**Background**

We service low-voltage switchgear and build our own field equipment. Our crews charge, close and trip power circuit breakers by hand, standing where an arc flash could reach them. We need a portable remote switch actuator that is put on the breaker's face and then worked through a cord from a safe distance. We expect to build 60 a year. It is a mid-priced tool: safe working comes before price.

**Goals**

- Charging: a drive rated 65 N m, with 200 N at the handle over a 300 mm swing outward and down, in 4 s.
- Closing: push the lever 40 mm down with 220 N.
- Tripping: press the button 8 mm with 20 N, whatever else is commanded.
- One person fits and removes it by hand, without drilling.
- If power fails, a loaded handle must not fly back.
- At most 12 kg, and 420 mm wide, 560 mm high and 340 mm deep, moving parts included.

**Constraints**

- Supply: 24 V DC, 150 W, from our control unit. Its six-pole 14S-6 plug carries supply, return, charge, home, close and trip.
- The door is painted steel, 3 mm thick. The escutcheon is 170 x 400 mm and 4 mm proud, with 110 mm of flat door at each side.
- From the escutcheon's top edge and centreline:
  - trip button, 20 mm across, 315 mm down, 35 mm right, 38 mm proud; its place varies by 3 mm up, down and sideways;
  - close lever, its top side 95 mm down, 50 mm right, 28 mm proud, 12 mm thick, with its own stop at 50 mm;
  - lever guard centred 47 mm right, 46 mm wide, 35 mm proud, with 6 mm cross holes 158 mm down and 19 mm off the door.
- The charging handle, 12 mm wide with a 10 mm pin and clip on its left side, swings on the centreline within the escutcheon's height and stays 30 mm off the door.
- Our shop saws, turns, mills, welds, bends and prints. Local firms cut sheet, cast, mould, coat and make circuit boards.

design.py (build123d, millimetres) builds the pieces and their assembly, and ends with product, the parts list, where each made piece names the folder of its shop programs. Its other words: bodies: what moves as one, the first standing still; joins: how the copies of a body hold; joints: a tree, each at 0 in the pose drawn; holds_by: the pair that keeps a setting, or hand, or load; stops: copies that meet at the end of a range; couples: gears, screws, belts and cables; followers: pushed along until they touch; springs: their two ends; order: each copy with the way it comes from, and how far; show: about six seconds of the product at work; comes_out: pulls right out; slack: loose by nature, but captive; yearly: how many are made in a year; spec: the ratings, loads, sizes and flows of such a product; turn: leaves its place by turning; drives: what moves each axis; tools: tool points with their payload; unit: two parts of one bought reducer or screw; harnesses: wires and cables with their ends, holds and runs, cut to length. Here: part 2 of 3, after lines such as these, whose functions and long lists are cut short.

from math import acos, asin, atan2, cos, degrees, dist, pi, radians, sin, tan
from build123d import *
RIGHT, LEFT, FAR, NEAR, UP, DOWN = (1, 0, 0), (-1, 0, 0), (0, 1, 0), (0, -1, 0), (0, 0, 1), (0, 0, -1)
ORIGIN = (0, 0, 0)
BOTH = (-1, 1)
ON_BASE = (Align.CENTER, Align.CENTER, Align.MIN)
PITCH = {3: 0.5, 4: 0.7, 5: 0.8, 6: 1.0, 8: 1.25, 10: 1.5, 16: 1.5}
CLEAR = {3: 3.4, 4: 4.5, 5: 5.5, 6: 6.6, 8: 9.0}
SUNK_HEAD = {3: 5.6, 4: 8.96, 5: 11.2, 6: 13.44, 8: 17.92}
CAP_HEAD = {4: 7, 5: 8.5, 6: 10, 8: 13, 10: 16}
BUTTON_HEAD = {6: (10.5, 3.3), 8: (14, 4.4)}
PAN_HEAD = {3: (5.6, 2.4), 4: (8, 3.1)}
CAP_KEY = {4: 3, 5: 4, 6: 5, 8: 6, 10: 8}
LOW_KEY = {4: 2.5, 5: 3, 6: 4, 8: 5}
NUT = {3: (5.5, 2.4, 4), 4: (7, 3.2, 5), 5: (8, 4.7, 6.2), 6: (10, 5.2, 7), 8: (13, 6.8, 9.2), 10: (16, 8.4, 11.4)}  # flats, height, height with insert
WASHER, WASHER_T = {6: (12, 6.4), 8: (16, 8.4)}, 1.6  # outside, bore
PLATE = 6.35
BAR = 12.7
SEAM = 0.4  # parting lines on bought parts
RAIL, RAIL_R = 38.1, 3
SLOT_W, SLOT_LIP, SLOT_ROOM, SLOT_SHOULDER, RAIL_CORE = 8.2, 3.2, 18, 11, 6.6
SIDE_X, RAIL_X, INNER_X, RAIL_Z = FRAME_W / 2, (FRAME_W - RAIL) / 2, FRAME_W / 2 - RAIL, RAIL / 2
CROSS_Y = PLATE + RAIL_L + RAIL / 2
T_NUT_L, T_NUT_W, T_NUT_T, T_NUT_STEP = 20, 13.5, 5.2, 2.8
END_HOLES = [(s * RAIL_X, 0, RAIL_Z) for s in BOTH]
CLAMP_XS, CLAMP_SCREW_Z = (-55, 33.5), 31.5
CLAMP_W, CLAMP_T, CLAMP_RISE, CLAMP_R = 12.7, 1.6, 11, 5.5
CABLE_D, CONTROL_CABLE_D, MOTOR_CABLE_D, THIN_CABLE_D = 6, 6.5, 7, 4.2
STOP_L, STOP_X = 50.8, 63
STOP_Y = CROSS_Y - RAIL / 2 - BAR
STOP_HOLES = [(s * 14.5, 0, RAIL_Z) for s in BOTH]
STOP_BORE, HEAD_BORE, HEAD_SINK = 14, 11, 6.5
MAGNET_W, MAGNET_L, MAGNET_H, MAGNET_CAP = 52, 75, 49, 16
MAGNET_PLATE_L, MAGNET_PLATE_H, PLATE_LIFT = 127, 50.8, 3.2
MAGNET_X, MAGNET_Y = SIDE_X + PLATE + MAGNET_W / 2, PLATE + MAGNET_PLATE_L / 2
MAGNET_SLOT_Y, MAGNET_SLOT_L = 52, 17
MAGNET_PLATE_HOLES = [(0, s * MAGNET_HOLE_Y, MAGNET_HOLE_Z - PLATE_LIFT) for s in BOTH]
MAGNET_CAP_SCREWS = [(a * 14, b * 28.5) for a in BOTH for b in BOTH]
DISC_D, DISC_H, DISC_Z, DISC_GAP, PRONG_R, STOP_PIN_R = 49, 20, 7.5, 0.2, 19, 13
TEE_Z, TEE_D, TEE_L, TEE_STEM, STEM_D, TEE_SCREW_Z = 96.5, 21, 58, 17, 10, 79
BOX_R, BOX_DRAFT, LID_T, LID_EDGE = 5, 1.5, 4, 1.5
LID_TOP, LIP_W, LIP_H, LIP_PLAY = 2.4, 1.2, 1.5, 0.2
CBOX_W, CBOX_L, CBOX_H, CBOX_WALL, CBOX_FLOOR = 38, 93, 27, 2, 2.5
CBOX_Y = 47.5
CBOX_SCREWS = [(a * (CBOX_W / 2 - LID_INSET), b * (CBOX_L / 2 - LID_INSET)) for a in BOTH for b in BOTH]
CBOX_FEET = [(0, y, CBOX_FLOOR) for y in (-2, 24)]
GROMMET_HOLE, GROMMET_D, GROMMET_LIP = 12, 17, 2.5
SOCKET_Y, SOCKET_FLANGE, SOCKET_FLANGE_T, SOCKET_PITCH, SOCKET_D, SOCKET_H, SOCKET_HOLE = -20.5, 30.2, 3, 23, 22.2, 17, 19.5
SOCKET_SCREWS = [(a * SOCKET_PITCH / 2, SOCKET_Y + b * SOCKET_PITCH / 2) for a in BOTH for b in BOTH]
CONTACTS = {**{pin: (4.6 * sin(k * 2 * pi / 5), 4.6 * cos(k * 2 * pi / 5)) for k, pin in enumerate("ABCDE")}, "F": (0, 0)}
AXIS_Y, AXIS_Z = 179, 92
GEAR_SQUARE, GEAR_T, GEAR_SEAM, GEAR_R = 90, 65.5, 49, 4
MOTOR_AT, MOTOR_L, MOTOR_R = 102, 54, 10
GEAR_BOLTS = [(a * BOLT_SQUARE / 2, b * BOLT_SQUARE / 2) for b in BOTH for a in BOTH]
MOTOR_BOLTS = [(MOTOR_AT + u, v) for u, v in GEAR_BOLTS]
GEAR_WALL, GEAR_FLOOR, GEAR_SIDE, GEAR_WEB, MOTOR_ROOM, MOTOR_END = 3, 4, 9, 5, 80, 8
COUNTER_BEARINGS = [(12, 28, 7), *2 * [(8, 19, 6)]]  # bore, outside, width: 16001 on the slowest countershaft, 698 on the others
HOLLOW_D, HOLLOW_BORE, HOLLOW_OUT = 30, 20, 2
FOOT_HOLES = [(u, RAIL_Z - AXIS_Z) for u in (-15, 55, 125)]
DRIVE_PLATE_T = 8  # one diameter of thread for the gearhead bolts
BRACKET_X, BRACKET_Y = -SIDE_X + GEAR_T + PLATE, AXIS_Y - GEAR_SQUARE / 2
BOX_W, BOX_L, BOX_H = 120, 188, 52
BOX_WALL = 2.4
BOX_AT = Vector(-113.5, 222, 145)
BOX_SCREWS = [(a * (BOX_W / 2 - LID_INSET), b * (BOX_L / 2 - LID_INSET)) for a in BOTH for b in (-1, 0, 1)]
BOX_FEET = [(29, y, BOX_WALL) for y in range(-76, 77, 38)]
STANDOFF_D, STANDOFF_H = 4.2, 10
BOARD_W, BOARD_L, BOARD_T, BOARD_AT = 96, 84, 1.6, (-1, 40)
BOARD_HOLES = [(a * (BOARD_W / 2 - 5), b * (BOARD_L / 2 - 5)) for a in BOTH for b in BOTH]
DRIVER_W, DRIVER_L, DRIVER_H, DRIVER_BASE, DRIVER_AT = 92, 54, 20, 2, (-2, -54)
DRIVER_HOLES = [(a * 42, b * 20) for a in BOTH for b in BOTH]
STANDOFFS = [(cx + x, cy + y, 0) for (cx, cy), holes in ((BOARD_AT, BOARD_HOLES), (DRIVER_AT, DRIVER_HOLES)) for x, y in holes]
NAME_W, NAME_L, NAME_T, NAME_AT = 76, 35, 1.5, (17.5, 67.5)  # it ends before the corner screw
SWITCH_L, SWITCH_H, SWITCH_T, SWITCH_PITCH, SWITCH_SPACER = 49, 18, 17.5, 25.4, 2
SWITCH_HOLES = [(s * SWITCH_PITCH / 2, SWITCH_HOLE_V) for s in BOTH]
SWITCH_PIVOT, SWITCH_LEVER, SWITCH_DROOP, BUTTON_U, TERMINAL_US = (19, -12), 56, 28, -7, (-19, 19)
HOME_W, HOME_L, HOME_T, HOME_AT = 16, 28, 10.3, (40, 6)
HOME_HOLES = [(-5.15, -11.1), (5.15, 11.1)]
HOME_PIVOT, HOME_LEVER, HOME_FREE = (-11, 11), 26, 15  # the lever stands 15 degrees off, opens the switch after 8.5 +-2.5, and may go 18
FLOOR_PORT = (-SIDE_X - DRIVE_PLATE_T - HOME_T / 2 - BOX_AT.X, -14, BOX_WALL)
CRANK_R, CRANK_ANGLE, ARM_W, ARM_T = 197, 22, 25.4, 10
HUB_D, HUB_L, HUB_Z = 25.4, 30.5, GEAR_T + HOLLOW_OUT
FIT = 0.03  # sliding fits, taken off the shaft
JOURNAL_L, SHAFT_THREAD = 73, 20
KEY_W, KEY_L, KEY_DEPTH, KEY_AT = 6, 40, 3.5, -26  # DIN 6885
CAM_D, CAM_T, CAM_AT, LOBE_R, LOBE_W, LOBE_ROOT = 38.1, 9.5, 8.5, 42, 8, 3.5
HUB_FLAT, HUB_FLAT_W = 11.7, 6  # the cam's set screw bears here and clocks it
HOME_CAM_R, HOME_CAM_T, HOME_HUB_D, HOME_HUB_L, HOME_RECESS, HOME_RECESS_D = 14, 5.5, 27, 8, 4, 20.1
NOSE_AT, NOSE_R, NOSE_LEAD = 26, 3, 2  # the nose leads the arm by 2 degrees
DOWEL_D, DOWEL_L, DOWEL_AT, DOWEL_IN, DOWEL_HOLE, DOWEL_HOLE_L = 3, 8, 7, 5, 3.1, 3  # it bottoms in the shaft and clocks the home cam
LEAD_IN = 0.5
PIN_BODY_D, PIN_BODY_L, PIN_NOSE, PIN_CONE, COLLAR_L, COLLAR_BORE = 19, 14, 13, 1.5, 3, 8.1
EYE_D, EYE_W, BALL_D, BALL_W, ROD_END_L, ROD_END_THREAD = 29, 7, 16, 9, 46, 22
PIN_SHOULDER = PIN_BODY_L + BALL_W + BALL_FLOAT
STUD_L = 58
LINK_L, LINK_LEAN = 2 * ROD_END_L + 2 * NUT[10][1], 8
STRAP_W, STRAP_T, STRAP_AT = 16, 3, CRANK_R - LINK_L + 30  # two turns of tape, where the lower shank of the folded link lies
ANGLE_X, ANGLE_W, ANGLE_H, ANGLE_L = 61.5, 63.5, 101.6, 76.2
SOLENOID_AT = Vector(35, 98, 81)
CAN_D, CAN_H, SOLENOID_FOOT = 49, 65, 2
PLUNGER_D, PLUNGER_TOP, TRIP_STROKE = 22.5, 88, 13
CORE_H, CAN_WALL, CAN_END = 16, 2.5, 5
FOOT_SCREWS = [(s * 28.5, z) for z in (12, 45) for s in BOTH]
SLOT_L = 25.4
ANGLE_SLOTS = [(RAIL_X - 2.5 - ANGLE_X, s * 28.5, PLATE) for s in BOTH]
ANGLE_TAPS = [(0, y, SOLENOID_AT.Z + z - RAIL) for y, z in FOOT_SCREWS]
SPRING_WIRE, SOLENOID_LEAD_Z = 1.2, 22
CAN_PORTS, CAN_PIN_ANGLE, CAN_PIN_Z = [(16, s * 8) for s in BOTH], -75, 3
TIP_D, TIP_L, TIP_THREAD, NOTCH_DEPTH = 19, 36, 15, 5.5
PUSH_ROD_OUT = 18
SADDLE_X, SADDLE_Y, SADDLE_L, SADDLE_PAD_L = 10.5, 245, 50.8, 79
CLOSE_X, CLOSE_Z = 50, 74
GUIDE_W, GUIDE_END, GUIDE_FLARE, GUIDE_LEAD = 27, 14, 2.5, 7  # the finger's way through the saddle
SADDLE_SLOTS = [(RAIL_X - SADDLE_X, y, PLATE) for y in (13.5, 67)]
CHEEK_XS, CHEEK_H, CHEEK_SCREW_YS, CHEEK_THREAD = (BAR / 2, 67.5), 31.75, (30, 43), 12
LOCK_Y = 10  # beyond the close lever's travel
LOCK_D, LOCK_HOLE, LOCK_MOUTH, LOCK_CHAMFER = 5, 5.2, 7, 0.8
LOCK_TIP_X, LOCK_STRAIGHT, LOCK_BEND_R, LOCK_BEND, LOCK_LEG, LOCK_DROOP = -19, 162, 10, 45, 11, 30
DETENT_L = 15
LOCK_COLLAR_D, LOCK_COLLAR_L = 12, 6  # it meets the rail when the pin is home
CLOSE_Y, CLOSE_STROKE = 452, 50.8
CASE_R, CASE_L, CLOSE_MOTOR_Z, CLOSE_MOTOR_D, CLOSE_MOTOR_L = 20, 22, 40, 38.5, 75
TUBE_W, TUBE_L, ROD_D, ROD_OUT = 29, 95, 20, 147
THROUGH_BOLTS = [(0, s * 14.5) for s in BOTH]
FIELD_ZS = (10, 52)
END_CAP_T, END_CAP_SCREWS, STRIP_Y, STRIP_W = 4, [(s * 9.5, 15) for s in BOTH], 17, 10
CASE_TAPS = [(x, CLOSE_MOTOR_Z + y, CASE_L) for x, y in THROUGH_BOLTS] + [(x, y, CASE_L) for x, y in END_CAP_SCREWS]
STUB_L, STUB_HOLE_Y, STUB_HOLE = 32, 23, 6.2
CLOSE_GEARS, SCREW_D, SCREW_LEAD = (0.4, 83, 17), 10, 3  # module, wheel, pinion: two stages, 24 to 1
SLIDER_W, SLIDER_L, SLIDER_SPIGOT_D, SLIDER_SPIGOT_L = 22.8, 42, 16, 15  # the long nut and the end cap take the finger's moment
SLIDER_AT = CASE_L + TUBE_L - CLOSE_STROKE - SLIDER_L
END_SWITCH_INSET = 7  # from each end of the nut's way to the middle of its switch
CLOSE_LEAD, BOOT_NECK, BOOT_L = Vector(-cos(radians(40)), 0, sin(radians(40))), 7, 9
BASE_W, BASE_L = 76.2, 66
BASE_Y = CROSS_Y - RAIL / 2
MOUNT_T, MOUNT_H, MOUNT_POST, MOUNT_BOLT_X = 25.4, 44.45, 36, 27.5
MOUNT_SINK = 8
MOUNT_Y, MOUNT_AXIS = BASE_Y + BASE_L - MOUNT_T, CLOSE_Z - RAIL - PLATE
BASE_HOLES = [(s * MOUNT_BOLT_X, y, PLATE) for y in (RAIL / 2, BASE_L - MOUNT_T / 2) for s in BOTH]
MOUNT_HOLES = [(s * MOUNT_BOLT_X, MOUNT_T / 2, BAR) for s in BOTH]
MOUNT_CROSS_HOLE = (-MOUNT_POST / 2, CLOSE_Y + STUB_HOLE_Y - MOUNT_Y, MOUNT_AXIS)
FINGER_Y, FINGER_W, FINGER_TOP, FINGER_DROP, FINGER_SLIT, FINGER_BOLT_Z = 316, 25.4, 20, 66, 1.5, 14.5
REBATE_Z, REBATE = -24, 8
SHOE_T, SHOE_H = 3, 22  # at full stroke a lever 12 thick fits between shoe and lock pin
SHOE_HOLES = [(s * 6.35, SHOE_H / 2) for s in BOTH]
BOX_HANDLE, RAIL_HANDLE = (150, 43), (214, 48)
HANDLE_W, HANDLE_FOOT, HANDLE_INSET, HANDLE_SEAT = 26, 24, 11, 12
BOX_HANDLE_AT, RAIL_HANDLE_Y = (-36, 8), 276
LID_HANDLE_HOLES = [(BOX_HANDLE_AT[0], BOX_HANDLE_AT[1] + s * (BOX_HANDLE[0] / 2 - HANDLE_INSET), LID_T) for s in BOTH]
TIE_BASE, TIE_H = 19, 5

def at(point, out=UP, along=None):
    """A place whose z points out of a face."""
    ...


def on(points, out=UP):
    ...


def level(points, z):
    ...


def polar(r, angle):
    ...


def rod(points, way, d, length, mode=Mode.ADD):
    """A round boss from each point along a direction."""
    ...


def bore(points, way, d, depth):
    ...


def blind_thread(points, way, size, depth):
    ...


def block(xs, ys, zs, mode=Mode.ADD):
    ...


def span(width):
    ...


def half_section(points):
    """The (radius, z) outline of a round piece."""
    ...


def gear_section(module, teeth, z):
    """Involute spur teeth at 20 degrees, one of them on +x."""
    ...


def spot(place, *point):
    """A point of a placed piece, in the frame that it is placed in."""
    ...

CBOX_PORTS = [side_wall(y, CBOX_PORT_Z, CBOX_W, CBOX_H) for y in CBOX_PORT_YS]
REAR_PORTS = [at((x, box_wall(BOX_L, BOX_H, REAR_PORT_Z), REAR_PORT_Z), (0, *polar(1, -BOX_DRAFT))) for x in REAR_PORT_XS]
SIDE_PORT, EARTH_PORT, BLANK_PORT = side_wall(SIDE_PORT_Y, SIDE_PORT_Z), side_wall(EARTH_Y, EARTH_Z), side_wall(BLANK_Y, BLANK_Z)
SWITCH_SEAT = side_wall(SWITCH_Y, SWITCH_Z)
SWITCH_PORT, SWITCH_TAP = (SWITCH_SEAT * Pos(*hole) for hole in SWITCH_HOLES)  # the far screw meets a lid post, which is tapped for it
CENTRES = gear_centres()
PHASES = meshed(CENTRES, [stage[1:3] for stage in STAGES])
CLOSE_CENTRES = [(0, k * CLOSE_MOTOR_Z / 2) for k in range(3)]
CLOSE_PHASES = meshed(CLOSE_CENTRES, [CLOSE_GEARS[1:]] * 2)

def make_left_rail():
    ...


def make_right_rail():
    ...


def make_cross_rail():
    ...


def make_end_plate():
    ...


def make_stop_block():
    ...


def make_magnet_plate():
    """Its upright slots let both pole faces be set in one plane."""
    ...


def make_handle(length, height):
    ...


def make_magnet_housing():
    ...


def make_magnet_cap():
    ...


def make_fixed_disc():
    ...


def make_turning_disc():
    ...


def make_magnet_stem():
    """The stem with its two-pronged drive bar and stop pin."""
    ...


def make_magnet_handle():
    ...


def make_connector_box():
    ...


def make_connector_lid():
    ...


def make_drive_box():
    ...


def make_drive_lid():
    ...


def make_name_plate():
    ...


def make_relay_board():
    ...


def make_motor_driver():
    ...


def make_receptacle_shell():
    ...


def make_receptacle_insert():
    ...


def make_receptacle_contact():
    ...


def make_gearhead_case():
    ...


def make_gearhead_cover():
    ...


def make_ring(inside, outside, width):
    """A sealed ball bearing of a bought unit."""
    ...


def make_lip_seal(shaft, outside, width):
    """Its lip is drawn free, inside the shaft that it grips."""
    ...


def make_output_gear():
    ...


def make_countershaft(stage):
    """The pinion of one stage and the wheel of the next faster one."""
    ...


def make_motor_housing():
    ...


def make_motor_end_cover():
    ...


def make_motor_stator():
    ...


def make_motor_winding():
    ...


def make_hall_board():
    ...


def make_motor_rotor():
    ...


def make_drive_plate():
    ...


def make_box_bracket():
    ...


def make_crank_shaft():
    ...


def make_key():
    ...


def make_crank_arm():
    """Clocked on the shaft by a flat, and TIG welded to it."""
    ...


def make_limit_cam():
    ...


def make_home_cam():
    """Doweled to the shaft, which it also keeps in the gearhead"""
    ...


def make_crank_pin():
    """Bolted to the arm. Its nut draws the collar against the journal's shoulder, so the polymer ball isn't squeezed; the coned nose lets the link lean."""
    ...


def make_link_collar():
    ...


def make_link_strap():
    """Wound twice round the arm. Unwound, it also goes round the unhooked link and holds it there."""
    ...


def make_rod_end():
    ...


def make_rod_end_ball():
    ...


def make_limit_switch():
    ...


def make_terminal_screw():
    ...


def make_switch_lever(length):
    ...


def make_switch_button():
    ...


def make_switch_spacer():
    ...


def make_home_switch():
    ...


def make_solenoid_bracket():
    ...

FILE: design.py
def make_solenoid_can():
    foot = ANGLE_X - SOLENOID_AT.X
    with BuildPart() as can:
        Cylinder(CAN_D / 2, CAN_H + 1, align=ON_BASE)
        fillet(can.edges().filter_by(GeomType.CIRCLE), 1)
        with BuildSketch(Plane.YZ.offset(foot)):
            Polygon((-34, 1), (34, 1), (34, 52), (20, 62), (-20, 62), (-34, 52), align=None)
            with Locations(*FOOT_SCREWS):
                Circle(CLEAR[4] / 2, mode=Mode.SUBTRACT)
        extrude(amount=-SOLENOID_FOOT)
        block((CAN_D / 2 - 2, foot), span(14), (3, 60))
        bore([(0, 0, CAN_H)], UP, CAN_D - 3, 1)
        bore([ORIGIN], UP, CAN_D - 2 * CAN_WALL, CAN_H - CAN_END)
        Hole(PLUNGER_D / 2 + 0.1)
        bore(level(CAN_PORTS, CAN_H), DOWN, 5, 2)
        bore([(*polar(CAN_D / 2, CAN_PIN_ANGLE), CAN_PIN_Z)], (*polar(-1, CAN_PIN_ANGLE), 0), 2, CAN_WALL + 1)
        rod([(0, CAN_D / 2 - 1, SOLENOID_LEAD_Z)], FAR, 10, 4)  # lead bush
    return can.part


def make_solenoid_core():
    """End plate and conical pole"""
    with BuildPart() as core:
        revolve(half_section([(3.1, 0), (CAN_D / 2 - CAN_WALL, 0), (CAN_D / 2 - CAN_WALL, CAN_END), (PLUNGER_D / 2 + 0.1, CAN_END),
                              (PLUNGER_D / 2 + 0.1, CORE_H), (9.3, CORE_H), (4.3, CORE_H - 9), (3.1, CORE_H - 9)]), Axis.Z)
    return core.part


def make_solenoid_bobbin():
    inner, outer, top = PLUNGER_D / 2 + 0.1, CAN_D / 2 - CAN_WALL, CAN_H - CAN_END
    with BuildPart() as bobbin:
        revolve(half_section([(inner, CAN_END), (outer, CAN_END), (outer, CAN_END + 1.5), (12.5, CAN_END + 1.5),
                              (12.5, top - 1.5), (outer, top - 1.5), (outer, top), (inner, top)]), Axis.Z)
    return bobbin.part


def make_solenoid_coil():
    with BuildPart() as coil:
        rod([(0, 0, CAN_END + 1.5)], UP, CAN_D - 2 * CAN_WALL - 2, CAN_H - 2 * CAN_END - 3)
        Hole(12.5)
    return coil.part


def make_solenoid_plunger():
    """Plunger, push rod with its M6 end, and the slotted screw that holds the spring."""
    r, face, head = PLUNGER_D / 2, CORE_H + TRIP_STROKE, PLUNGER_TOP + SPRING_WIRE + 0.2
    with BuildPart() as plunger:
        revolve(half_section([(0, -PUSH_ROD_OUT), (3, -PUSH_ROD_OUT), (3, face - 8.5), (4, face - 8.5), (9, face), (r, face), (r, PLUNGER_TOP - 4), (r - 2, PLUNGER_TOP),
                              (3.5, PLUNGER_TOP), (3.5, head), (6, head), (6, head + 0.8), (0, head + 0.8)]), Axis.Z)
        with BuildSketch(Plane.XY.offset(head)):
            RegularPolygon(4, 6, major_radius=False)
        extrude(amount=5)
        with Locations((0, 0, head + 5)):
            Box(12, 1.2, 3, rotation=(0, 0, -60), mode=Mode.SUBTRACT)
    return plunger.part


def make_return_spring():
    rise = PLUNGER_TOP - CAN_H + 0.1
    turns = [(22, 0), (20.3, 0.6), (17, 8), (13.2, 16), (10.5, rise), (7.2, rise), (4.3, rise)]  # radius and height after each turn
    coil = [(*polar(a[0] + (b[0] - a[0]) * k / 12, 30 * k + 120), SPRING_WIRE / 2 + a[1] + (b[1] - a[1]) * k / 12) for a, b in zip(turns, turns[1:]) for k in range(12)]
    with BuildPart() as spring:
        with BuildLine():
            path = Spline(*coil)
        with BuildSketch(Plane(path @ 0, z_dir=path % 0)):
            Circle(SPRING_WIRE / 2)
        sweep()
    return spring.part


def make_push_tip():
    with BuildPart() as tip:
        Cylinder(TIP_D / 2, TIP_L, align=ON_BASE)
        with BuildSketch(Plane.XZ):
            Polygon((-NOTCH_DEPTH, 0), (NOTCH_DEPTH, 0), (0, NOTCH_DEPTH), align=None)
        extrude(amount=TIP_D, both=True, mode=Mode.SUBTRACT)
        blind_thread([(0, 0, TIP_L)], DOWN, 6, TIP_THREAD)
    return tip.part


# ---------------------------------------------------------------- saddle

def make_saddle_plate():
    inner, outer = INNER_X - 1 - SADDLE_X, SIDE_X - SADDLE_X
    left, right = (CLOSE_X - SADDLE_X + s * GUIDE_W / 2 for s in BOTH)
    with BuildPart() as plate:
        with BuildSketch() as outline:
            Polygon((0, 0), (outer, 0), (outer, SADDLE_PAD_L), (inner, SADDLE_PAD_L), (inner, SADDLE_L),
                    (right + GUIDE_FLARE, SADDLE_L), (right, SADDLE_L - GUIDE_LEAD), (right, GUIDE_END),
                    (left, GUIDE_END), (left, SADDLE_L - GUIDE_LEAD), (left - GUIDE_FLARE, SADDLE_L), (0, SADDLE_L), align=None)
            fillet(outline.vertices(), 1.5)
            with Locations(*[slot[:2] for slot in SADDLE_SLOTS]):
                SlotOverall(SLOT_L, CLEAR[8], mode=Mode.SUBTRACT)
        extrude(amount=PLATE)
        with Locations(*[(x, y, PLATE) for x in CHEEK_XS for y in CHEEK_SCREW_YS]):
            CounterSinkHole(CLEAR[5] / 2, SUNK_HEAD[5] / 2, counter_sink_angle=90)
        with Locations(*[(x, LOCK_Y) for x in CHEEK_XS]):
            Hole(CLEAR[6] / 2)
    return plate.part


def make_saddle_cheek():
    with BuildPart() as cheek:
        block(span(BAR), (0, SADDLE_L), (-CHEEK_H, 0))
        blind_thread([(0, y, 0) for y in CHEEK_SCREW_YS], DOWN, 5, CHEEK_THREAD)
        blind_thread([(0, LOCK_Y, 0)], DOWN, 6, RAIL_Z)
        with on([(BAR / 2, LOCK_Y, -RAIL_Z)], RIGHT):
            CounterSinkHole(LOCK_HOLE / 2, LOCK_MOUTH / 2, counter_sink_angle=90)
    return cheek.part


def make_lock_pin():
    with BuildPart() as pin:
        with BuildLine():
            shank = Line((0, 0), (LOCK_STRAIGHT, 0))
            bend = JernArc(shank @ 1, shank % 1, LOCK_BEND_R, -LOCK_BEND)
            PolarLine(bend @ 1, LOCK_LEG, -LOCK_BEND)
        with BuildSketch(Plane.YZ):
            Circle(LOCK_D / 2)
        sweep()
        chamfer([face.edge() for face in pin.faces().filter_by(GeomType.PLANE)], LOCK_CHAMFER)
    return pin.part


def make_shaft_collar():
    with BuildPart() as collar:
        Cylinder(LOCK_COLLAR_D / 2, LOCK_COLLAR_L, align=ON_BASE)
        Hole(LOCK_D / 2)
        chamfer(collar.edges().filter_by(GeomType.CIRCLE), 0.3)
        bore([(0, 0, LOCK_COLLAR_L / 2)], RIGHT, 3, LOCK_COLLAR_D)
    return collar.part


def make_spring_plunger():
    """Its origin is the top of the pin on which its ball presses."""
    with BuildPart() as plunger:
        rod([(0, 0, 0.8)], UP, 6, DETENT_L)
        with Locations((0, 0, 1.75)):
            Sphere(1.75)
        hex_socket(DETENT_L + 0.8, 3, 2.5)
    return plunger.part


# ---------------------------------------------------------------- close actuator (bought; z runs along its rod, y toward its motor)

def make_actuator_gear_case():
    """Its two halves are drawn as one"""
    with BuildPart() as case:
        with BuildSketch():
            with Locations((0, CLOSE_MOTOR_Z / 2)):
                SlotCenterToCenter(CLOSE_MOTOR_Z, 2 * CASE_R, rotation=90)
        extrude(amount=CASE_L)
        fillet(case.edges().filter_by(Plane.XY), 1)
        with BuildSketch(Plane.XY.offset(CASE_L / 2)):
            with Locations((0, CLOSE_MOTOR_Z / 2)):
                SlotCenterToCenter(CLOSE_MOTOR_Z, 2 * (CASE_R + SEAM), rotation=90)
                SlotCenterToCenter(CLOSE_MOTOR_Z, 2 * (CASE_R - SEAM), rotation=90, mode=Mode.SUBTRACT)
        extrude(amount=SEAM / 2, both=True, mode=Mode.SUBTRACT)
        rod([ORIGIN], DOWN, ROD_D - FIT, STUB_L)
        chamfer(case.edges().sort_by(Axis.Z)[0], 1)
        bore([(-ROD_D / 2, 0, -STUB_HOLE_Y)], RIGHT, STUB_HOLE, ROD_D)
        with BuildSketch(Plane.XY.offset(3)):
            with Locations((0, CLOSE_MOTOR_Z / 2)):
                SlotCenterToCenter(CLOSE_MOTOR_Z, 2 * CASE_R - 5, rotation=90)
        extrude(amount=CASE_L - 8, mode=Mode.SUBTRACT)
        bore(level(CLOSE_CENTRES[::2], 1), UP, 4.1, CASE_L)
        bore(level(CLOSE_CENTRES[1:2], 1), UP, 4.1, CASE_L - 2)
        bore([(0, CLOSE_MOTOR_Z, CASE_L / 2)], (CLOSE_LEAD.X, CLOSE_LEAD.Z, 0), BOOT_NECK, CASE_R)
        bore(CASE_TAPS, DOWN, 3, 5)
    return case.part


def make_actuator_tube():
    with BuildPart() as tube:
        with BuildSketch():
            with Locations((0, 2)):
                RectangleRounded(TUBE_W, 35, 5)
            with Locations(*[(s * 9, 19.5) for s in BOTH]):
                Circle(1.5, mode=Mode.SUBTRACT)
            Rectangle(23, 23, mode=Mode.SUBTRACT)
            with Locations((0, 13)):
                Rectangle(8, 9, mode=Mode.SUBTRACT)
            with Locations((0, STRIP_Y)):
                Rectangle(STRIP_W, 1, mode=Mode.SUBTRACT)
        extrude(amount=TUBE_L)
        bore(level(END_CAP_SCREWS, 0), UP, CLEAR[3], TUBE_L)
    return tube.part


def make_actuator_end_cap():
    with BuildPart() as cap:
        with BuildSketch():
            with Locations((0, 2)):
                RectangleRounded(TUBE_W + 1, 36, 5)
            Circle(ROD_D / 2 + 0.05, mode=Mode.SUBTRACT)
        extrude(amount=END_CAP_T)
        with Locations(*level(END_CAP_SCREWS, END_CAP_T)):
            CounterSinkHole(CLEAR[3] / 2, SUNK_HEAD[3] / 2, counter_sink_angle=90)
    return cap.part


def make_stroke_switch_strip():
    """It slides into the tube, with a switch at each end of the nut's travel"""
    with BuildPart() as carrier:
        block(span(STRIP_W), (STRIP_Y - 0.5, STRIP_Y + 0.5), (0, TUBE_L))
        with Locations(*[(0, STRIP_Y - 3, z) for z in (SLIDER_AT - CASE_L + END_SWITCH_INSET, TUBE_L - END_SWITCH_INSET)]):
            Box(6.5, 5, 12.8)  # the button at the outer end of each is not drawn
    return carrier.part


def make_actuator_motor_can():
    with BuildPart() as can:
        Cylinder(CLOSE_MOTOR_D / 2, CLOSE_MOTOR_L, align=ON_BASE)
        rod([(0, 0, CLOSE_MOTOR_L)], UP, 13, 3)
        fillet([face.outer_wire().edge() for face in can.faces().filter_by(Plane.XY) if face.center().Z > 1], 1)
        bore([ORIGIN], UP, CLOSE_MOTOR_D - 3, CLOSE_MOTOR_L - 3)
        bore([ORIGIN], UP, 4.1, CLOSE_MOTOR_L + 1)
        with Locations(*THROUGH_BOLTS):
            Hole(CLEAR[3] / 2)
    return can.part


def make_field_magnet():
    with BuildPart() as magnet:
        revolve(half_section([*[(12.5, z) for z in reversed(FIELD_ZS)], *[(CLOSE_MOTOR_D / 2 - 1.5, z) for z in FIELD_ZS]]), Axis.Z, 130)
    return magnet.part


def make_brush():
    with BuildPart() as brush:
        revolve(half_section([(5.05, 61), (CLOSE_MOTOR_D / 2 - 1.5, 61), (CLOSE_MOTOR_D / 2 - 1.5, 67), (5.05, 67)]), Axis.Z, 30)
    return brush.part


def make_brush_holder():
    with BuildPart() as holder:
        rod([(0, 0, FIELD_ZS[1])], UP, CLOSE_MOTOR_D - 3, CLOSE_MOTOR_L - 3 - FIELD_ZS[1])
        bore([(0, 0, FIELD_ZS[1])], UP, 33, 7)
        bore([ORIGIN], UP, 14, CLOSE_MOTOR_L)
        bore(level(THROUGH_BOLTS, 0), UP, 3.1, CLOSE_MOTOR_L)
        with PolarLocations(0, 2, start_angle=-15):
            add(make_brush(), mode=Mode.SUBTRACT)
    return holder.part


def make_armature():
    module, _, pinion = CLOSE_GEARS
    with BuildPart() as armature:
        with BuildSketch(Plane.XY.offset(CASE_L + 10)):
            Circle(12)
            with PolarLocations(11, 7):
                Rectangle(6, 1.6, mode=Mode.SUBTRACT)
        extrude(amount=42)
        rod([(0, 0, 1.1)], UP, 4, CASE_L + CLOSE_MOTOR_L - 0.2)
        rod([(0, 0, CASE_L + 59)], UP, 10, 10)
        extrude(gear_section(module, pinion, 11), 5, dir=UP)
    return armature.part


def make_actuator_idler():
    module, wheel, pinion = CLOSE_GEARS
    with BuildPart() as idler:
        extrude(gear_section(module, pinion, 4), 7, dir=UP)
        extrude(gear_section(module, wheel, 11), 5, dir=UP)
        rod([(0, 0, 1.1)], UP, 4, CASE_L - 2.2)
    return idler.part


def make_lead_screw():
    """Its thread is drawn plain"""
    module, wheel, _ = CLOSE_GEARS
    with BuildPart() as screw:
        extrude(gear_section(module, wheel, 4), 6, dir=UP)
        rod([(0, 0, 1.1)], UP, 4, CASE_L)
        rod([(0, 0, CASE_L + 0.1)], UP, SCREW_D, TUBE_L)
        rod([(0, 0, CASE_L + 0.1)], UP, ROD_D, SLIDER_AT - CASE_L - 0.1)
    return screw.part


def make_actuator_nut():
    """It slides in the square tube"""
    with BuildPart() as nut:
        Box(SLIDER_W, SLIDER_W, SLIDER_L, align=ON_BASE)
        rod([(0, 0, SLIDER_L)], UP, SLIDER_SPIGOT_D, SLIDER_SPIGOT_L)
        Hole(SCREW_D / 2 + 0.05)
    return nut.part


def make_actuator_rod():
    start = SLIDER_AT + SLIDER_L
    with BuildPart() as ram:
        rod([(0, 0, start)], UP, ROD_D - FIT, ROD_OUT - start)
        chamfer(ram.edges().sort_by(Axis.Z)[-1], 1.5)
        bore([(0, 0, start)], UP, SLIDER_SPIGOT_D, ROD_OUT - start - 20)
        bore([(-ROD_D / 2, 0, ROD_OUT - 6.5)], RIGHT, 6.4, ROD_D)
    return ram.part


def make_lead_boot():
    with BuildPart() as boot:
        revolve(half_section([(0, -2), (BOOT_NECK / 2, -2), (BOOT_NECK / 2, 0), (5.5, 0), (5.5, 2), (3.8, 2), (3, BOOT_L), (0, BOOT_L)]), Axis.Z)
        for z, d in ((3.5, 9), (6.5, 8)):
            rod([(0, 0, z)], UP, d, 1.5)
    return boot.part


def make_actuator_base():
    with BuildPart() as base:
        block(span(BASE_W), (0, BASE_L), (0, PLATE))
        with Locations(*BASE_HOLES):
            Hole(CLEAR[6] / 2)
    return base.part


def make_actuator_mount():
    """The actuator's rear stub sits in its bore and is held by a cross bolt."""
    with BuildPart() as mount:
        with BuildSketch(Plane.XZ):
            Rectangle(BASE_W, BAR, align=(Align.CENTER, Align.MIN))
            Rectangle(MOUNT_POST, MOUNT_H, align=(Align.CENTER, Align.MIN))
        extrude(amount=-MOUNT_T)
        with on([(0, 0, MOUNT_AXIS)], NEAR):
            CounterSinkHole(ROD_D / 2, ROD_D / 2 + LEAD_IN, counter_sink_angle=90)
        with on([MOUNT_CROSS_HOLE], LEFT):
            Hole(STUB_HOLE / 2)
        with Locations(*MOUNT_HOLES):
            CounterBoreHole(CLEAR[6] / 2, HEAD_BORE / 2, MOUNT_SINK)
    return mount.part


def make_finger(slit=True):
    with BuildPart() as finger:
        block(span(FINGER_W), (0, BAR), (-FINGER_DROP, FINGER_TOP))
        with BuildSketch(Plane.YZ):
            with Locations((-REBATE, REBATE_Z - FINGER_DROP / 2)):
                RectangleRounded(4 * REBATE, FINGER_DROP, REBATE)
        extrude(amount=FINGER_W, both=True, mode=Mode.SUBTRACT)
        with on([(0, BAR, 0)], FAR):
            CounterSinkHole(ROD_D / 2, ROD_D / 2 + LEAD_IN, counter_sink_angle=90)
        if slit:
            block(span(FINGER_SLIT), (0, BAR), (0, FINGER_TOP), Mode.SUBTRACT)
        with on([(0, BAR / 2, FINGER_BOLT_Z)], LEFT):
            Hole(CLEAR[5] / 2)
        with on([(x, BAR, z - FINGER_DROP) for x, z in SHOE_HOLES], FAR):
            Hole(3 / 2)
    return finger.part


def make_finger_shoe():
    """It bears on the breaker's close lever"""
    with BuildPart() as shoe:
        with BuildSketch():
            RectangleRounded(FINGER_W, SHOE_H, 2, align=(Align.CENTER, Align.MIN))
        extrude(amount=SHOE_T)
        with Locations(*level(SHOE_HOLES, SHOE_T)):
            CounterSinkHole(CLEAR[3] / 2, SUNK_HEAD[3] / 2, counter_sink_angle=90)
    return shoe.part


# ---------------------------------------------------------------- standard parts

def hexagon(flats, z):
    with BuildSketch(Plane.XY.offset(z)) as section:
        RegularPolygon(flats / 2, 6, major_radius=False)
    return section.sketch


def hex_socket(top, flats, depth):
    extrude(hexagon(flats, top), -depth, mode=Mode.SUBTRACT)


def cross_recess(top, size):
    with Locations((0, 0, top)), PolarLocations(0, 2, angular_range=180):
        Box(size, size / 4, size * 0.8, mode=Mode.SUBTRACT)


def shank(size, length):
    """The (radius, z) points of a screw's chamfered tip."""
    tip = min(0.12 * size, 0.6)
    return [(0, -length), (size / 2 - tip, -length), (size / 2, tip - length)]


def make_cap_screw(size, length):
    r = CAP_HEAD[size] / 2
    with BuildPart() as screw:
        revolve(half_section([*shank(size, length), (size / 2, 0), (r, 0), (r, 0.9 * size), (r - 0.09 * size, size), (0, size)]), Axis.Z)
        hex_socket(size, CAP_KEY[size], 0.55 * size)
    return screw.part


def make_sunk_screw(size, length):
    r = SUNK_HEAD[size] / 2
    with BuildPart() as screw:
        revolve(half_section([*shank(size, length), (size / 2, size / 2 - r), (r, 0), (0, 0)]), Axis.Z)
        if size in LOW_KEY:
            hex_socket(0, LOW_KEY[size], 0.44 * size)
        else:
            cross_recess(0, size)
    return screw.part


def make_button_screw(size, length):
    d, h = BUTTON_HEAD[size]
    with BuildPart() as screw:
        with BuildSketch(Plane.XZ):
            with BuildLine():
                Polyline((0.2 * d, h), (0, h), *shank(size, length), (size / 2, 0), (d / 2, 0), (d / 2, 0.15 * h))
                RadiusArc((0.2 * d, h), (d / 2, 0.15 * h), 0.6 * d)
            make_face()
        revolve(axis=Axis.Z)
        hex_socket(h, LOW_KEY[size], 0.6 * h)
    return screw.part


def make_pan_screw(size, length):
    d, h = PAN_HEAD[size]
    with BuildPart() as screw:
        revolve(half_section([*shank(size, length), (size / 2, 0), (d / 2, 0), (d / 2, h), (0, h)]), Axis.Z)
        fillet(screw.edges().filter_by(GeomType.CIRCLE).sort_by(Axis.Z)[-1], h / 2)
        cross_recess(h, size)
    return screw.part


def make_stud(size, length, key=0):
    with BuildPart() as stud:
        revolve(half_section([*shank(size, length), (size / 2, 0), (0, 0)]), Axis.Z)
        if key:
            hex_socket(0, key, key)
    return stud.part


def make_nut(size, locking=False):
    flats, height, with_insert = NUT[size]
    r, corner = flats / 2, flats * 0.6
    with BuildPart() as nut:
        extrude(hexagon(flats, 0), height)
        revolve(half_section([(0, 0), (r - 0.1, 0), (corner, flats / 12), (corner, height - flats / 12), (r - 0.1, height), (0, height)]), Axis.Z, mode=Mode.INTERSECT)
        if locking:
            with Locations((0, 0, height)):
                Cone(0.94 * r, 0.8 * r, with_insert - height, align=ON_BASE)
        Hole(size / 2)
    return nut.part


def make_washer(size):
    outside, inside = WASHER[size]
    with BuildPart() as washer:
        Cylinder(outside / 2, WASHER_T, align=ON_BASE)
        Hole(inside / 2)
    return washer.part


def make_dowel(d, length):
    with BuildPart() as dowel:
        Cylinder(d / 2, length, align=ON_BASE)
        chamfer(dowel.edges().filter_by(GeomType.CIRCLE), d / 10)
    return dowel.part


def make_standoff():
    with BuildPart() as standoff:
        Cylinder(STANDOFF_D / 2, STANDOFF_H, align=ON_BASE)
        Hole(3 / 2)
    return standoff.part


def make_t_nut(size):
    """Its origin lies in the rail's face, and x runs along the slot."""
    with BuildPart() as nut:
        block(span(T_NUT_L), span(T_NUT_W), (-SLOT_LIP - T_NUT_T, -SLOT_LIP))
        chamfer(nut.edges().filter_by(Axis.X).group_by(Axis.Z)[0], 2)
        block(span(T_NUT_L), span(SLOT_W - 0.4), (-SLOT_LIP, T_NUT_STEP - SLOT_LIP))
        Hole(size / 2)
    return nut.part


def make_grommet(wall, cable):
    """Its origin lies in the wall's outer face."""
    neck = GROMMET_HOLE / 2
    with BuildPart() as grommet:
        revolve(half_section([(cable / 2, GROMMET_LIP), (GROMMET_D / 2, GROMMET_LIP), (GROMMET_D / 2, 0), (neck, 0), (neck, -wall),
                              (neck + 1, -wall), (neck - 0.5, -wall - 2), (cable / 2, -wall - 2)]), Axis.Z)
        fillet(grommet.edges().filter_by(GeomType.CIRCLE).group_by(Axis.Z)[-1], 1.8)
    return grommet.part


def make_cable_clamp():
    with BuildPart() as clamp:
        with BuildSketch(Plane.YZ):
            with Locations((0, -5)):
                Rectangle(CLAMP_T, CLAMP_RISE + 5, align=Align.MIN)
            with Locations((CLAMP_R, CLAMP_RISE)):
                Circle(CLAMP_R)
                Circle(CABLE_D / 2, mode=Mode.SUBTRACT)
        extrude(amount=CLAMP_W / 2, both=True)
        bore([ORIGIN], FAR, CLEAR[4], CLAMP_T)
    return clamp.part


def make_tie_mount():
    """The cable lies along x."""
    with BuildPart() as mount:
        Box(TIE_BASE, TIE_BASE, 1.5, align=ON_BASE)
        with BuildSketch(Plane.XY.offset(1.5)):
            Rectangle(TIE_BASE - 5, TIE_BASE - 7)
        extrude(amount=TIE_H - 1.5, taper=30)
        block(span(5), span(TIE_BASE), (1.5, 3.5), Mode.SUBTRACT)
    return mount.part


# ---------------------------------------------------------------- places

GEAR = at((-SIDE_X, AXIS_Y, AXIS_Z), RIGHT, FAR)
MOTOR = GEAR * Pos(MOTOR_AT, 0)
SHAFTS = [GEAR * Pos(*centre) * Rot(Z=phase) for centre, phase in zip(CENTRES, PHASES)]
COUNTER_SEATS = [shaft * Pos(Z=z) for shaft, (_, _, width) in zip(SHAFTS[1:4], COUNTER_BEARINGS) for z in (GEAR_SIDE - width, GEAR_T - GEAR_SIDE)]
CRANK = SHAFTS[0] * Pos(Z=HUB_Z)
CRANK_PIN = CRANK * Pos(CRANK_R, 0, HUB_L + ARM_T)
BALL = CRANK_PIN * Pos(Z=(PIN_BODY_L + PIN_SHOULDER) / 2)
LINK = Pos(BALL.position) * Rot(Y=-LINK_LEAN)
EYE = LINK * Pos(Z=-LINK_L)
LIMIT_CAM = CRANK * Pos(Z=CAM_AT) * Rot(Z=-90)
HOME_CAM = SHAFTS[0] * Pos(Z=-HOLLOW_OUT - HOME_HUB_L - HOME_CAM_T) * Rot(Z=NOSE_LEAD)
HOME = GEAR * Pos(*HOME_AT, -DRIVE_PLATE_T - HOME_T / 2)
BOX = Pos(BOX_AT)
BOX_SEATS = [BOX * Pos(p) for p in BOX_FEET]  # washers here keep the screws' tips off the gearhead
LID = BOX * Pos(Z=BOX_H)
HANDLE_NUT_SEATS = [LID * at((x, y, LID_T - LID_TOP), DOWN) for x, y, _ in LID_HANDLE_HOLES]
BOARD = BOX * Pos(*BOARD_AT, STANDOFF_H)
DRIVER = BOX * Pos(*DRIVER_AT, STANDOFF_H)
SWITCH = BOX * SWITCH_SEAT * Pos(Z=SWITCH_SPACER + SWITCH_T / 2)
INSIDE = at((0, 0, -BOX_WALL), DOWN)  # behind a hole in the drive box
CBOX = Pos(-RAIL_X, CBOX_Y, RAIL)
CLID = CBOX * Pos(Z=CBOX_H)
SOCKET = CLID * Pos(0, SOCKET_Y, LID_T)
MAGNETS = [Pos(s * MAGNET_X, MAGNET_Y) for s in BOTH]
MAGNET_KEYS = [MAGNETS[0], MAGNETS[1] * Rot(Z=180)]
MAGNET_PLATES = [Pos(s * SIDE_X, MAGNET_Y, PLATE_LIFT) * Rot(Z=90 - 90 * s) for s in BOTH]
STOPS = [Pos(s * STOP_X, STOP_Y) for s in BOTH]
ANGLE = Pos(ANGLE_X, SOLENOID_AT.Y, RAIL)
SOLENOID = Pos(SOLENOID_AT)
SADDLE = Pos(SADDLE_X, SADDLE_Y, RAIL)
LOCK = Pos(LOCK_TIP_X, SADDLE_Y + LOCK_Y, RAIL_Z) * Rot(X=LOCK_DROOP)
LOCK_COLLAR = at((SIDE_X, SADDLE_Y + LOCK_Y, RAIL_Z), RIGHT, FAR)
CLOSE = at((CLOSE_X, CLOSE_Y, CLOSE_Z), NEAR, RIGHT)
CLOSE_SHAFTS = [CLOSE * Pos(*centre) * Rot(Z=phase) for centre, phase in zip(CLOSE_CENTRES, CLOSE_PHASES)]
CLOSE_MOTOR = CLOSE * Pos(0, CLOSE_MOTOR_Z, CASE_L)
BOOT = at(Vector(spot(CLOSE, 0, CLOSE_MOTOR_Z, CASE_L / 2)) + CLOSE_LEAD * CASE_R, CLOSE_LEAD)
BASE = Pos(CLOSE_X, BASE_Y, RAIL)
MOUNT = Pos(CLOSE_X, MOUNT_Y, RAIL + PLATE)
FINGER = Pos(CLOSE_X, FINGER_Y, CLOSE_Z)
SHOE = FINGER * at((0, REBATE, -FINGER_DROP), NEAR, RIGHT)
CLAMPS = [Pos(x, PLATE, CLAMP_SCREW_Z) for x in CLAMP_XS]
CBOX_GROMMETS = [CBOX * port for port in CBOX_PORTS]
REAR_GROMMETS = [BOX * port for port in REAR_PORTS]
SIDE_GROMMET = BOX * SIDE_PORT
FLOOR_GROMMET = BOX * at(FLOOR_PORT)
TIES = [at((1.5, CROSS_Y + 6, RAIL), UP, FAR), at((-45, CROSS_Y + RAIL / 2, RAIL_Z), FAR, RIGHT),
        *[at((-INNER_X, y, RAIL_Z), RIGHT, FAR) for y in (165, 300)], at((INNER_X, 150, RAIL_Z), LEFT, FAR),
        *[MOTOR * at((GEAR_SQUARE / 2, 0, z), RIGHT, FAR) for z in (18, -27, 39)], at((-RAIL_X, 405, RAIL), UP, FAR)]

# Where screws enter the rails' slots
PLATE_SEATS = [*[at((s * SIDE_X, MAGNET_Y + b * MAGNET_SLOT_Y, RAIL_Z), (s, 0, 0), FAR) for s in BOTH for b in BOTH],
               *[at((RAIL_X, SOLENOID_AT.Y + y, RAIL), UP, FAR) for _, y, _ in ANGLE_SLOTS]]
FOOT_SEATS = [at((-SIDE_X, AXIS_Y + u, RAIL_Z), LEFT, FAR) for u, _ in FOOT_HOLES]
SADDLE_SEATS = [at((RAIL_X, SADDLE_Y + y, RAIL), UP, FAR) for _, y, _ in SADDLE_SLOTS]
HANDLE_SEATS = [at((RAIL_X, RAIL_HANDLE_Y + s * (RAIL_HANDLE[0] / 2 - HANDLE_INSET), RAIL), UP, FAR) for s in BOTH]
STOP_SEATS = [stop * at((x, BAR, z), NEAR, RIGHT) for stop in STOPS for x, _, z in STOP_HOLES]
BASE_SEATS = [BASE * at((x, y, 0), UP, RIGHT) for x, y, _ in BASE_HOLES[:2]]
CBOX_SEATS = [CBOX * at((x, y, 0), UP, FAR) for x, y, _ in CBOX_FEET]


def each(piece, places):
    return [place * piece for place in places]


if __name__ == "__main__":
    assembly = Compound(children=[
        Pos(-RAIL_X, PLATE, RAIL_Z) * make_left_rail(),  # Left rail-1
        Pos(RAIL_X, PLATE, RAIL_Z) * make_right_rail(),  # Right rail-1
        Pos(-SIDE_X, CROSS_Y, RAIL_Z) * Rot(Z=-90) * make_cross_rail(),  # Cross rail-1
        Pos(ORIGIN) * make_end_plate(),  # End plate-1
        *each(make_stop_block(), STOPS),  # Stop block
        *each(make_magnet_plate(), MAGNET_PLATES),  # Magnet plate
        Pos(RAIL_X, RAIL_HANDLE_Y, RAIL) * Rot(Z=180) * make_handle(*RAIL_HANDLE),  # Rail handle-1
        LID * Pos(*BOX_HANDLE_AT, LID_T) * make_handle(*BOX_HANDLE),  # Box handle-1

        *each(make_magnet_housing(), MAGNETS),  # Magnet housing
        *each(make_magnet_cap(), [m * Pos(Z=MAGNET_H) for m in MAGNETS]),  # Magnet cap
        *each(make_fixed_disc(), [m * Pos(Z=DISC_Z) for m in MAGNETS]),  # Fixed disc
        *each(make_turning_disc(), [m * Pos(Z=DISC_Z + DISC_H + DISC_GAP) for m in MAGNET_KEYS]),  # Turning disc

        *each(make_magnet_stem(), [m * Pos(Z=MAGNET_H) for m in MAGNET_KEYS]),  # Magnet stem
        *each(make_magnet_handle(), [m * Pos(Z=TEE_Z) for m in MAGNET_KEYS]),  # Magnet handle

        CBOX * make_connector_box(),  # Connector box-1
        CLID * make_connector_lid(),  # Connector lid-1
        SOCKET * make_receptacle_shell(),  # Receptacle shell-1
        SOCKET * make_receptacle_insert(),  # Receptacle insert-1
        *each(make_receptacle_contact(), [SOCKET * Pos(*p) for p in CONTACTS.values()]),  # Receptacle contact

        GEAR * Pos(Z=-DRIVE_PLATE_T) * make_drive_plate(),  # Drive plate-1
        GEAR * make_gearhead_case(),  # Gearhead case-1
        GEAR * make_gearhead_cover(),  # Gearhead cover-1
        SHAFTS[0] * make_output_gear(),  # Output gear-1
        SHAFTS[1] * make_countershaft(0),  # Third countershaft-1
        SHAFTS[2] * make_countershaft(1),  # Second countershaft-1
        SHAFTS[3] * make_countershaft(2),  # First countershaft-1
        SHAFTS[4] * make_motor_rotor(),  # Motor rotor-1
        *each(make_ring(HOLLOW_D, 42, 7), [GEAR * Pos(Z=z) for z in (GEAR_SIDE - 7, GEAR_T - GEAR_SIDE)]),  # Output bearing
        *each(make_lip_seal(HOLLOW_D, 42, 2), [GEAR * Pos(Z=z) for z in (0, GEAR_T - 2)]),  # Output seal
        *each(make_ring(*COUNTER_BEARINGS[0]), COUNTER_SEATS[:2]),  # Third countershaft bearing
        *each(make_ring(*COUNTER_BEARINGS[1]), COUNTER_SEATS[2:]),  # Countershaft bearing
        MOTOR * make_motor_housing(),  # Motor housing-1
        MOTOR * Pos(Z=-MOTOR_L) * make_motor_end_cover(),  # Motor end cover-1
        MOTOR * Pos(Z=-MOTOR_L / 2) * make_motor_stator(),  # Motor stator-1
        MOTOR * Pos(Z=-MOTOR_L / 2) * make_motor_winding(),  # Motor winding-1
        MOTOR * Pos(Z=MOTOR_END - MOTOR_L) * make_hall_board(),  # Hall sensor ring-1
        *each(make_ring(12, 24, 6), [MOTOR * Pos(Z=z) for z in (-GEAR_SIDE, MOTOR_END - MOTOR_L - 6)]),  # Motor bearing

        CRANK * make_crank_shaft(),  # Crank shaft-1
        CRANK * Pos(HOLLOW_BORE / 2 - KEY_DEPTH, 0, KEY_AT) * make_key(),  # Key-1
        CRANK * Pos(Z=HUB_L) * make_crank_arm(),  # Crank arm-1
        LIMIT_CAM * make_limit_cam(),  # Limit cam-1
        HOME_CAM * make_home_cam(),  # Home cam-1
        CRANK * Pos(DOWEL_AT, 0, DOWEL_IN - DOWEL_L - JOURNAL_L) * make_dowel(DOWEL_D, DOWEL_L),  # Cam dowel-1
        CRANK_PIN * make_crank_pin(),  # Crank pin-1
        CRANK_PIN * Pos(Z=PIN_SHOULDER) * make_link_collar(),  # Link collar-1
        CRANK * Pos(STRAP_AT, 0, HUB_L + ARM_T / 2) * make_link_strap(),  # Link strap-1
        *each(make_rod_end(), [LINK, EYE * Rot(X=180)]),  # Rod end
        *each(make_rod_end_ball(), [BALL, EYE * Rot(Y=90)]),  # Rod end ball
        LINK * Pos(Z=(STUD_L - LINK_L) / 2) * make_stud(10, STUD_L),  # Link stud-1
        *each(make_nut(10), [LINK * Pos(Z=-ROD_END_L - k * NUT[10][1]) * Rot(Z=25 * k) for k in (1, 2)]),  # Link nut

        Pos(BRACKET_X, BRACKET_Y, BOX_AT.Z) * make_box_bracket(),  # Box bracket-1
        BOX * make_drive_box(),  # Drive box-1
        LID * make_drive_lid(),  # Drive lid-1
        LID * Pos(*NAME_AT, LID_T) * make_name_plate(),  # Name plate-1
        BOARD * make_relay_board(),  # Relay board-1
        DRIVER * make_motor_driver(),  # Motor driver-1
        SWITCH * make_limit_switch(),  # Limit switch-1
        SWITCH * Pos(*SWITCH_PIVOT) * Rot(Z=180 + SWITCH_DROOP) * make_switch_lever(SWITCH_LEVER),  # Limit switch lever-1
        SWITCH * make_switch_button(),  # Limit switch button-1
        *each(make_terminal_screw(), [SWITCH * at((u, SWITCH_H / 2, 0), FAR) for u in TERMINAL_US]),  # Switch terminal
        SWITCH * Pos(Z=-SWITCH_T / 2 - SWITCH_SPACER) * make_switch_spacer(),  # Switch spacer-1
        HOME * make_home_switch(),  # Home switch-1
        HOME * Pos(*HOME_PIVOT) * Rot(Z=-90 - HOME_FREE) * make_switch_lever(HOME_LEVER),  # Home switch lever-1

        ANGLE * make_solenoid_bracket(),  # Solenoid bracket-1
        SOLENOID * make_solenoid_can(),  # Solenoid can-1
        SOLENOID * make_solenoid_core(),  # Solenoid core-1
        SOLENOID * make_solenoid_bobbin(),  # Solenoid bobbin-1
        SOLENOID * make_solenoid_coil(),  # Solenoid coil-1
        SOLENOID * make_solenoid_plunger(),  # Solenoid plunger-1
        SOLENOID * Pos(Z=CAN_H) * make_return_spring(),  # Return spring-1
        SOLENOID * Pos(Z=-NUT[6][1]) * make_nut(6),  # Tip nut-1
        SOLENOID * Pos(Z=-NUT[6][1] - TIP_L) * make_push_tip(),  # Push tip-1

        SADDLE * make_saddle_plate(),  # Saddle plate-1
        *each(make_saddle_cheek(), [SADDLE * Pos(x, 0) for x in CHEEK_XS]),  # Saddle cheek
        LOCK * make_lock_pin(),  # Lock pin-1
        LOCK_COLLAR * make_shaft_collar(),  # Lock pin collar-1
        LOCK_COLLAR * at((LOCK_D / 2 + 4, 0, LOCK_COLLAR_L / 2), RIGHT) * make_stud(3, 4, key=1.5),  # Collar set screw-1
        *each(make_spring_plunger(), [SADDLE * Pos(x, LOCK_Y, LOCK_D / 2 - RAIL_Z) for x in CHEEK_XS]),  # Spring plunger

        BASE * make_actuator_base(),  # Actuator base-1
        MOUNT * make_actuator_mount(),  # Actuator mount-1
        CLOSE * make_actuator_gear_case(),  # Actuator gear case-1
        CLOSE * Pos(Z=CASE_L) * make_actuator_tube(),  # Actuator tube-1
        CLOSE * Pos(Z=CASE_L + TUBE_L) * make_actuator_end_cap(),  # Actuator end cap-1
        *each(make_sunk_screw(3, 104), [CLOSE * Pos(*p, CASE_L + TUBE_L + END_CAP_T) for p in END_CAP_SCREWS]),  # End cap screw
        CLOSE * Pos(Z=CASE_L) * make_stroke_switch_strip(),  # Stroke switch strip-1
        CLOSE_MOTOR * make_actuator_motor_can(),  # Actuator motor can-1
        *each(make_field_magnet(), [CLOSE_MOTOR * Rot(Z=a) for a in (-65, 115)]),  # Field magnet
        *each(make_brush(), [CLOSE_MOTOR * Rot(Z=a) for a in (-15, 165)]),  # Carbon brush
        CLOSE_MOTOR * make_brush_holder(),  # Brush holder-1
        *each(make_pan_screw(3, 80), [CLOSE_MOTOR * Pos(*p, CLOSE_MOTOR_L) for p in THROUGH_BOLTS]),  # Through bolt
        CLOSE_SHAFTS[2] * make_armature(),  # Armature-1
        CLOSE_SHAFTS[1] * make_actuator_idler(),  # Actuator idler-1
        CLOSE_SHAFTS[0] * make_lead_screw(),  # Lead screw-1
        CLOSE * Pos(Z=SLIDER_AT) * make_actuator_nut(),  # Actuator nut-1
        CLOSE * make_actuator_rod(),  # Actuator rod-1
        BOOT * make_lead_boot(),  # Lead boot-1
        FINGER * make_finger(),  # Finger-1
        SHOE * make_finger_shoe(),  # Finger shoe-1

        *each(make_cable_clamp(), CLAMPS),  # Cable clamp
        *each(make_tie_mount(), TIES),  # Tie mount
        *each(make_grommet(CBOX_WALL, CABLE_D), CBOX_GROMMETS),  # Connector box grommet
        REAR_GROMMETS[1] * make_grommet(BOX_WALL, CABLE_D),  # Drive box grommet-1
        *each(make_grommet(BOX_WALL, THIN_CABLE_D), [REAR_GROMMETS[2], FLOOR_GROMMET, SIDE_GROMMET]),  # Small grommet
        REAR_GROMMETS[0] * make_grommet(BOX_WALL, MOTOR_CABLE_D),  # Motor grommet-1

        *each(make_t_nut(8), PLATE_SEATS + FOOT_SEATS + SADDLE_SEATS + HANDLE_SEATS),  # T-nut M8
        *each(make_t_nut(6), STOP_SEATS + BASE_SEATS + CBOX_SEATS),  # T-nut M6
        *each(make_washer(8), [*[seat * Pos(Z=PLATE) for seat in PLATE_SEATS], *[GEAR * Pos(*p, GEAR_T) for p in GEAR_BOLTS[:2]]]),  # Washer
        *each(make_washer(8), [*[BOX * EARTH_PORT * Pos(Z=z) for z in (0, WASHER_T)], *HANDLE_NUT_SEATS]),  # Washer
        *each(make_washer(6), BOX_SEATS),  # Box washer
        *each(make_cap_screw(8, 16), [*[seat * Pos(Z=PLATE + WASHER_T) for seat in PLATE_SEATS], *[seat * Pos(Z=DRIVE_PLATE_T) for seat in FOOT_SEATS]]),  # Plate screw
        *each(make_button_screw(8, 16), [seat * Pos(Z=PLATE) for seat in SADDLE_SEATS]),  # Saddle screw
        *each(make_cap_screw(8, 20), [seat * Pos(Z=HANDLE_SEAT) for seat in HANDLE_SEATS]),  # Rail handle screw
        *each(make_cap_screw(6, 16), [*[seat * Pos(Z=BAR - HEAD_SINK) for seat in STOP_SEATS], *[seat * Pos(Z=PLATE) for seat in BASE_SEATS]]),  # Cross rail screw
        *each(make_button_screw(6, 10), [*[seat * Pos(Z=CBOX_FLOOR) for seat in CBOX_SEATS], *[seat * Pos(Z=WASHER_T) for seat in BOX_SEATS]]),  # Box screw
        *each(make_sunk_screw(8, 25), [*[at(p, NEAR) for p in END_HOLES], HOME_CAM * Rot(X=180)]),  # End screw
        *each(make_cap_screw(8, 45), [at((s * RAIL_X, CROSS_Y + RAIL_CORE, RAIL_Z), FAR) for s in BOTH]),  # Corner screw
        *each(make_sunk_screw(6, 16), [plate * at(p, LEFT) for plate in MAGNET_PLATES for p in MAGNET_PLATE_HOLES]),  # Magnet screw
        *each(make_sunk_screw(5, 25), [m * Pos(*p, MAGNET_H + MAGNET_CAP) for m in MAGNETS for p in MAGNET_CAP_SCREWS]),  # Magnet cap screw
        *each(make_pan_screw(4, 12), [m * at((TEE_STEM / 2 - 0.5, 0, TEE_SCREW_Z), RIGHT) for m in MAGNET_KEYS]),  # Stem screw
        *each(make_sunk_screw(3, 10), [*[CLID * Pos(*p, LID_T) for p in CBOX_SCREWS], *[LID * Pos(*p, LID_T) for p in BOX_SCREWS]]),  # Lid screw
        *each(make_pan_screw(3, 10), [CLID * Pos(*p, LID_T + SOCKET_FLANGE_T) for p in SOCKET_SCREWS]),  # Pan screw
        *each(make_pan_screw(3, 10), [*[BOARD * Pos(*p, BOARD_T) for p in BOARD_HOLES], *[DRIVER * Pos(*p, DRIVER_BASE) for p in DRIVER_HOLES], BOX * BLANK_PORT]),  # Pan screw
        *each(make_nut(3), [*[CLID * at((*p, LID_T - LID_TOP), DOWN) for p in SOCKET_SCREWS], BOX * BLANK_PORT * INSIDE]),  # Small nut
        *each(make_standoff(), [BOX * Pos(p) for p in STANDOFFS]),  # Standoff
        *each(make_cap_screw(8, 75), [GEAR * Pos(*p, GEAR_T + WASHER_T) for p in GEAR_BOLTS[:2]]),  # Lower gearhead bolt
        *each(make_cap_screw(8, 80), [GEAR * Pos(*p, GEAR_T + PLATE) for p in GEAR_BOLTS[2:]]),  # Upper gearhead bolt
        *each(make_cap_screw(6, 60), [GEAR * at((*p, 6 - MOTOR_L), DOWN) for p in MOTOR_BOLTS]),  # Motor screw
        LIMIT_CAM * at((0, HUB_FLAT + 6, CAM_T / 2), FAR) * make_stud(5, 6, key=2.5),  # Cam set screw-1
        CRANK_PIN * at((0, 0, -ARM_T), DOWN) * make_cap_screw(8, 16),  # Crank pin bolt-1
        CRANK_PIN * Pos(Z=PIN_SHOULDER + COLLAR_L) * make_nut(8, locking=True),  # Crank pin nut-1
        *each(make_cap_screw(8, 25), [LID * Pos(p) * Pos(Z=HANDLE_SEAT) for p in LID_HANDLE_HOLES]),  # Box handle screw
        *each(make_nut(8), [seat * Pos(Z=WASHER_T) for seat in HANDLE_NUT_SEATS]),  # Box handle nut
        BOX * EARTH_PORT * Pos(Z=2 * WASHER_T) * make_cap_screw(8, 16),  # Bonding screw-1
        BOX * EARTH_PORT * INSIDE * make_nut(8),  # Bonding nut-1
        BOX * SWITCH_PORT * INSIDE * make_nut(4),  # Switch nut-1
        *each(make_pan_screw(4, 30), [SWITCH * Pos(*p, SWITCH_T / 2) for p in SWITCH_HOLES]),  # Limit switch screw
        *each(make_pan_screw(3, 16), [HOME * at((*p, -HOME_T / 2), DOWN) for p in HOME_HOLES]),  # Home switch screw
        *each(make_cap_screw(4, 8), [ANGLE * at(p, LEFT) * Pos(Z=SOLENOID_FOOT) for p in ANGLE_TAPS]),  # Solenoid screw
        *each(make_sunk_screw(5, 16), [SADDLE * Pos(x, y, PLATE) for x in CHEEK_XS for y in CHEEK_SCREW_YS]),  # Cheek screw
        *each(make_cap_screw(6, 20), [MOUNT * Pos(p) * Pos(Z=-MOUNT_SINK) for p in MOUNT_HOLES]),  # Mount screw
        MOUNT * at(MOUNT_CROSS_HOLE, LEFT) * make_cap_screw(6, 45),  # Cross bolt-1
        *each(make_nut(6, locking=True), [*[BASE * at((x, y, 0), DOWN) for x, y, _ in BASE_HOLES[2:]], MOUNT * Pos(X=MOUNT_POST) * at(MOUNT_CROSS_HOLE, RIGHT)]),  # Lock nut
        FINGER * at((-FINGER_W / 2, BAR / 2, FINGER_BOLT_Z), LEFT) * make_cap_screw(5, 35),  # Finger screw-1
        FINGER * at((FINGER_W / 2, BAR / 2, FINGER_BOLT_Z), RIGHT) * make_nut(5, locking=True),  # Finger nut-1
        *each(make_sunk_screw(3, 8), [SHOE * Pos(*p, SHOE_T) for p in SHOE_HOLES]),  # Shoe screw
        *each(make_pan_screw(4, 8), [clamp * at((0, CLAMP_T, 0), FAR) for clamp in CLAMPS]),  # Clamp screw
    ])


# ---------------------------------------------------------------- product

def copies(name, first, last=None):
    return [f"{name}-{k}" for k in range(first, (last or first) + 1)]


def ones(*names):
    return [f"{name}-1" for name in names]


def made(name, material, finish, **more):
    return {name: {"folder": name.lower().replace(" ", "_"), "material": material, "finish": finish, **more}}


def unit(bought, parts):
    """The parts of one bought unit: finish, material, grams, and perhaps threads."""
    return {name: {"bought": bought, **dict(zip(("finish", "material", "grams", "threads"), facts))} for name, facts in parts.items()}


def threads(points, way, size, depth, male=False):
    return [{"male": male, "d": size, "pitch": PITCH[size], "from": p, "to": tuple(Vector(p) + Vector(way) * depth)} for p in points]


def t_nut_thread(size):
    return threads([(0, 0, T_NUT_STEP - SLOT_LIP)], DOWN, size, T_NUT_STEP + T_NUT_T)


def put(names, way=UP, travel=60, **more):
    return {"put": [names] if isinstance(names, str) else names, "from": way, "travel": travel, **more}


def first(names):
    return {"put": [names] if isinstance(names, str) else names}
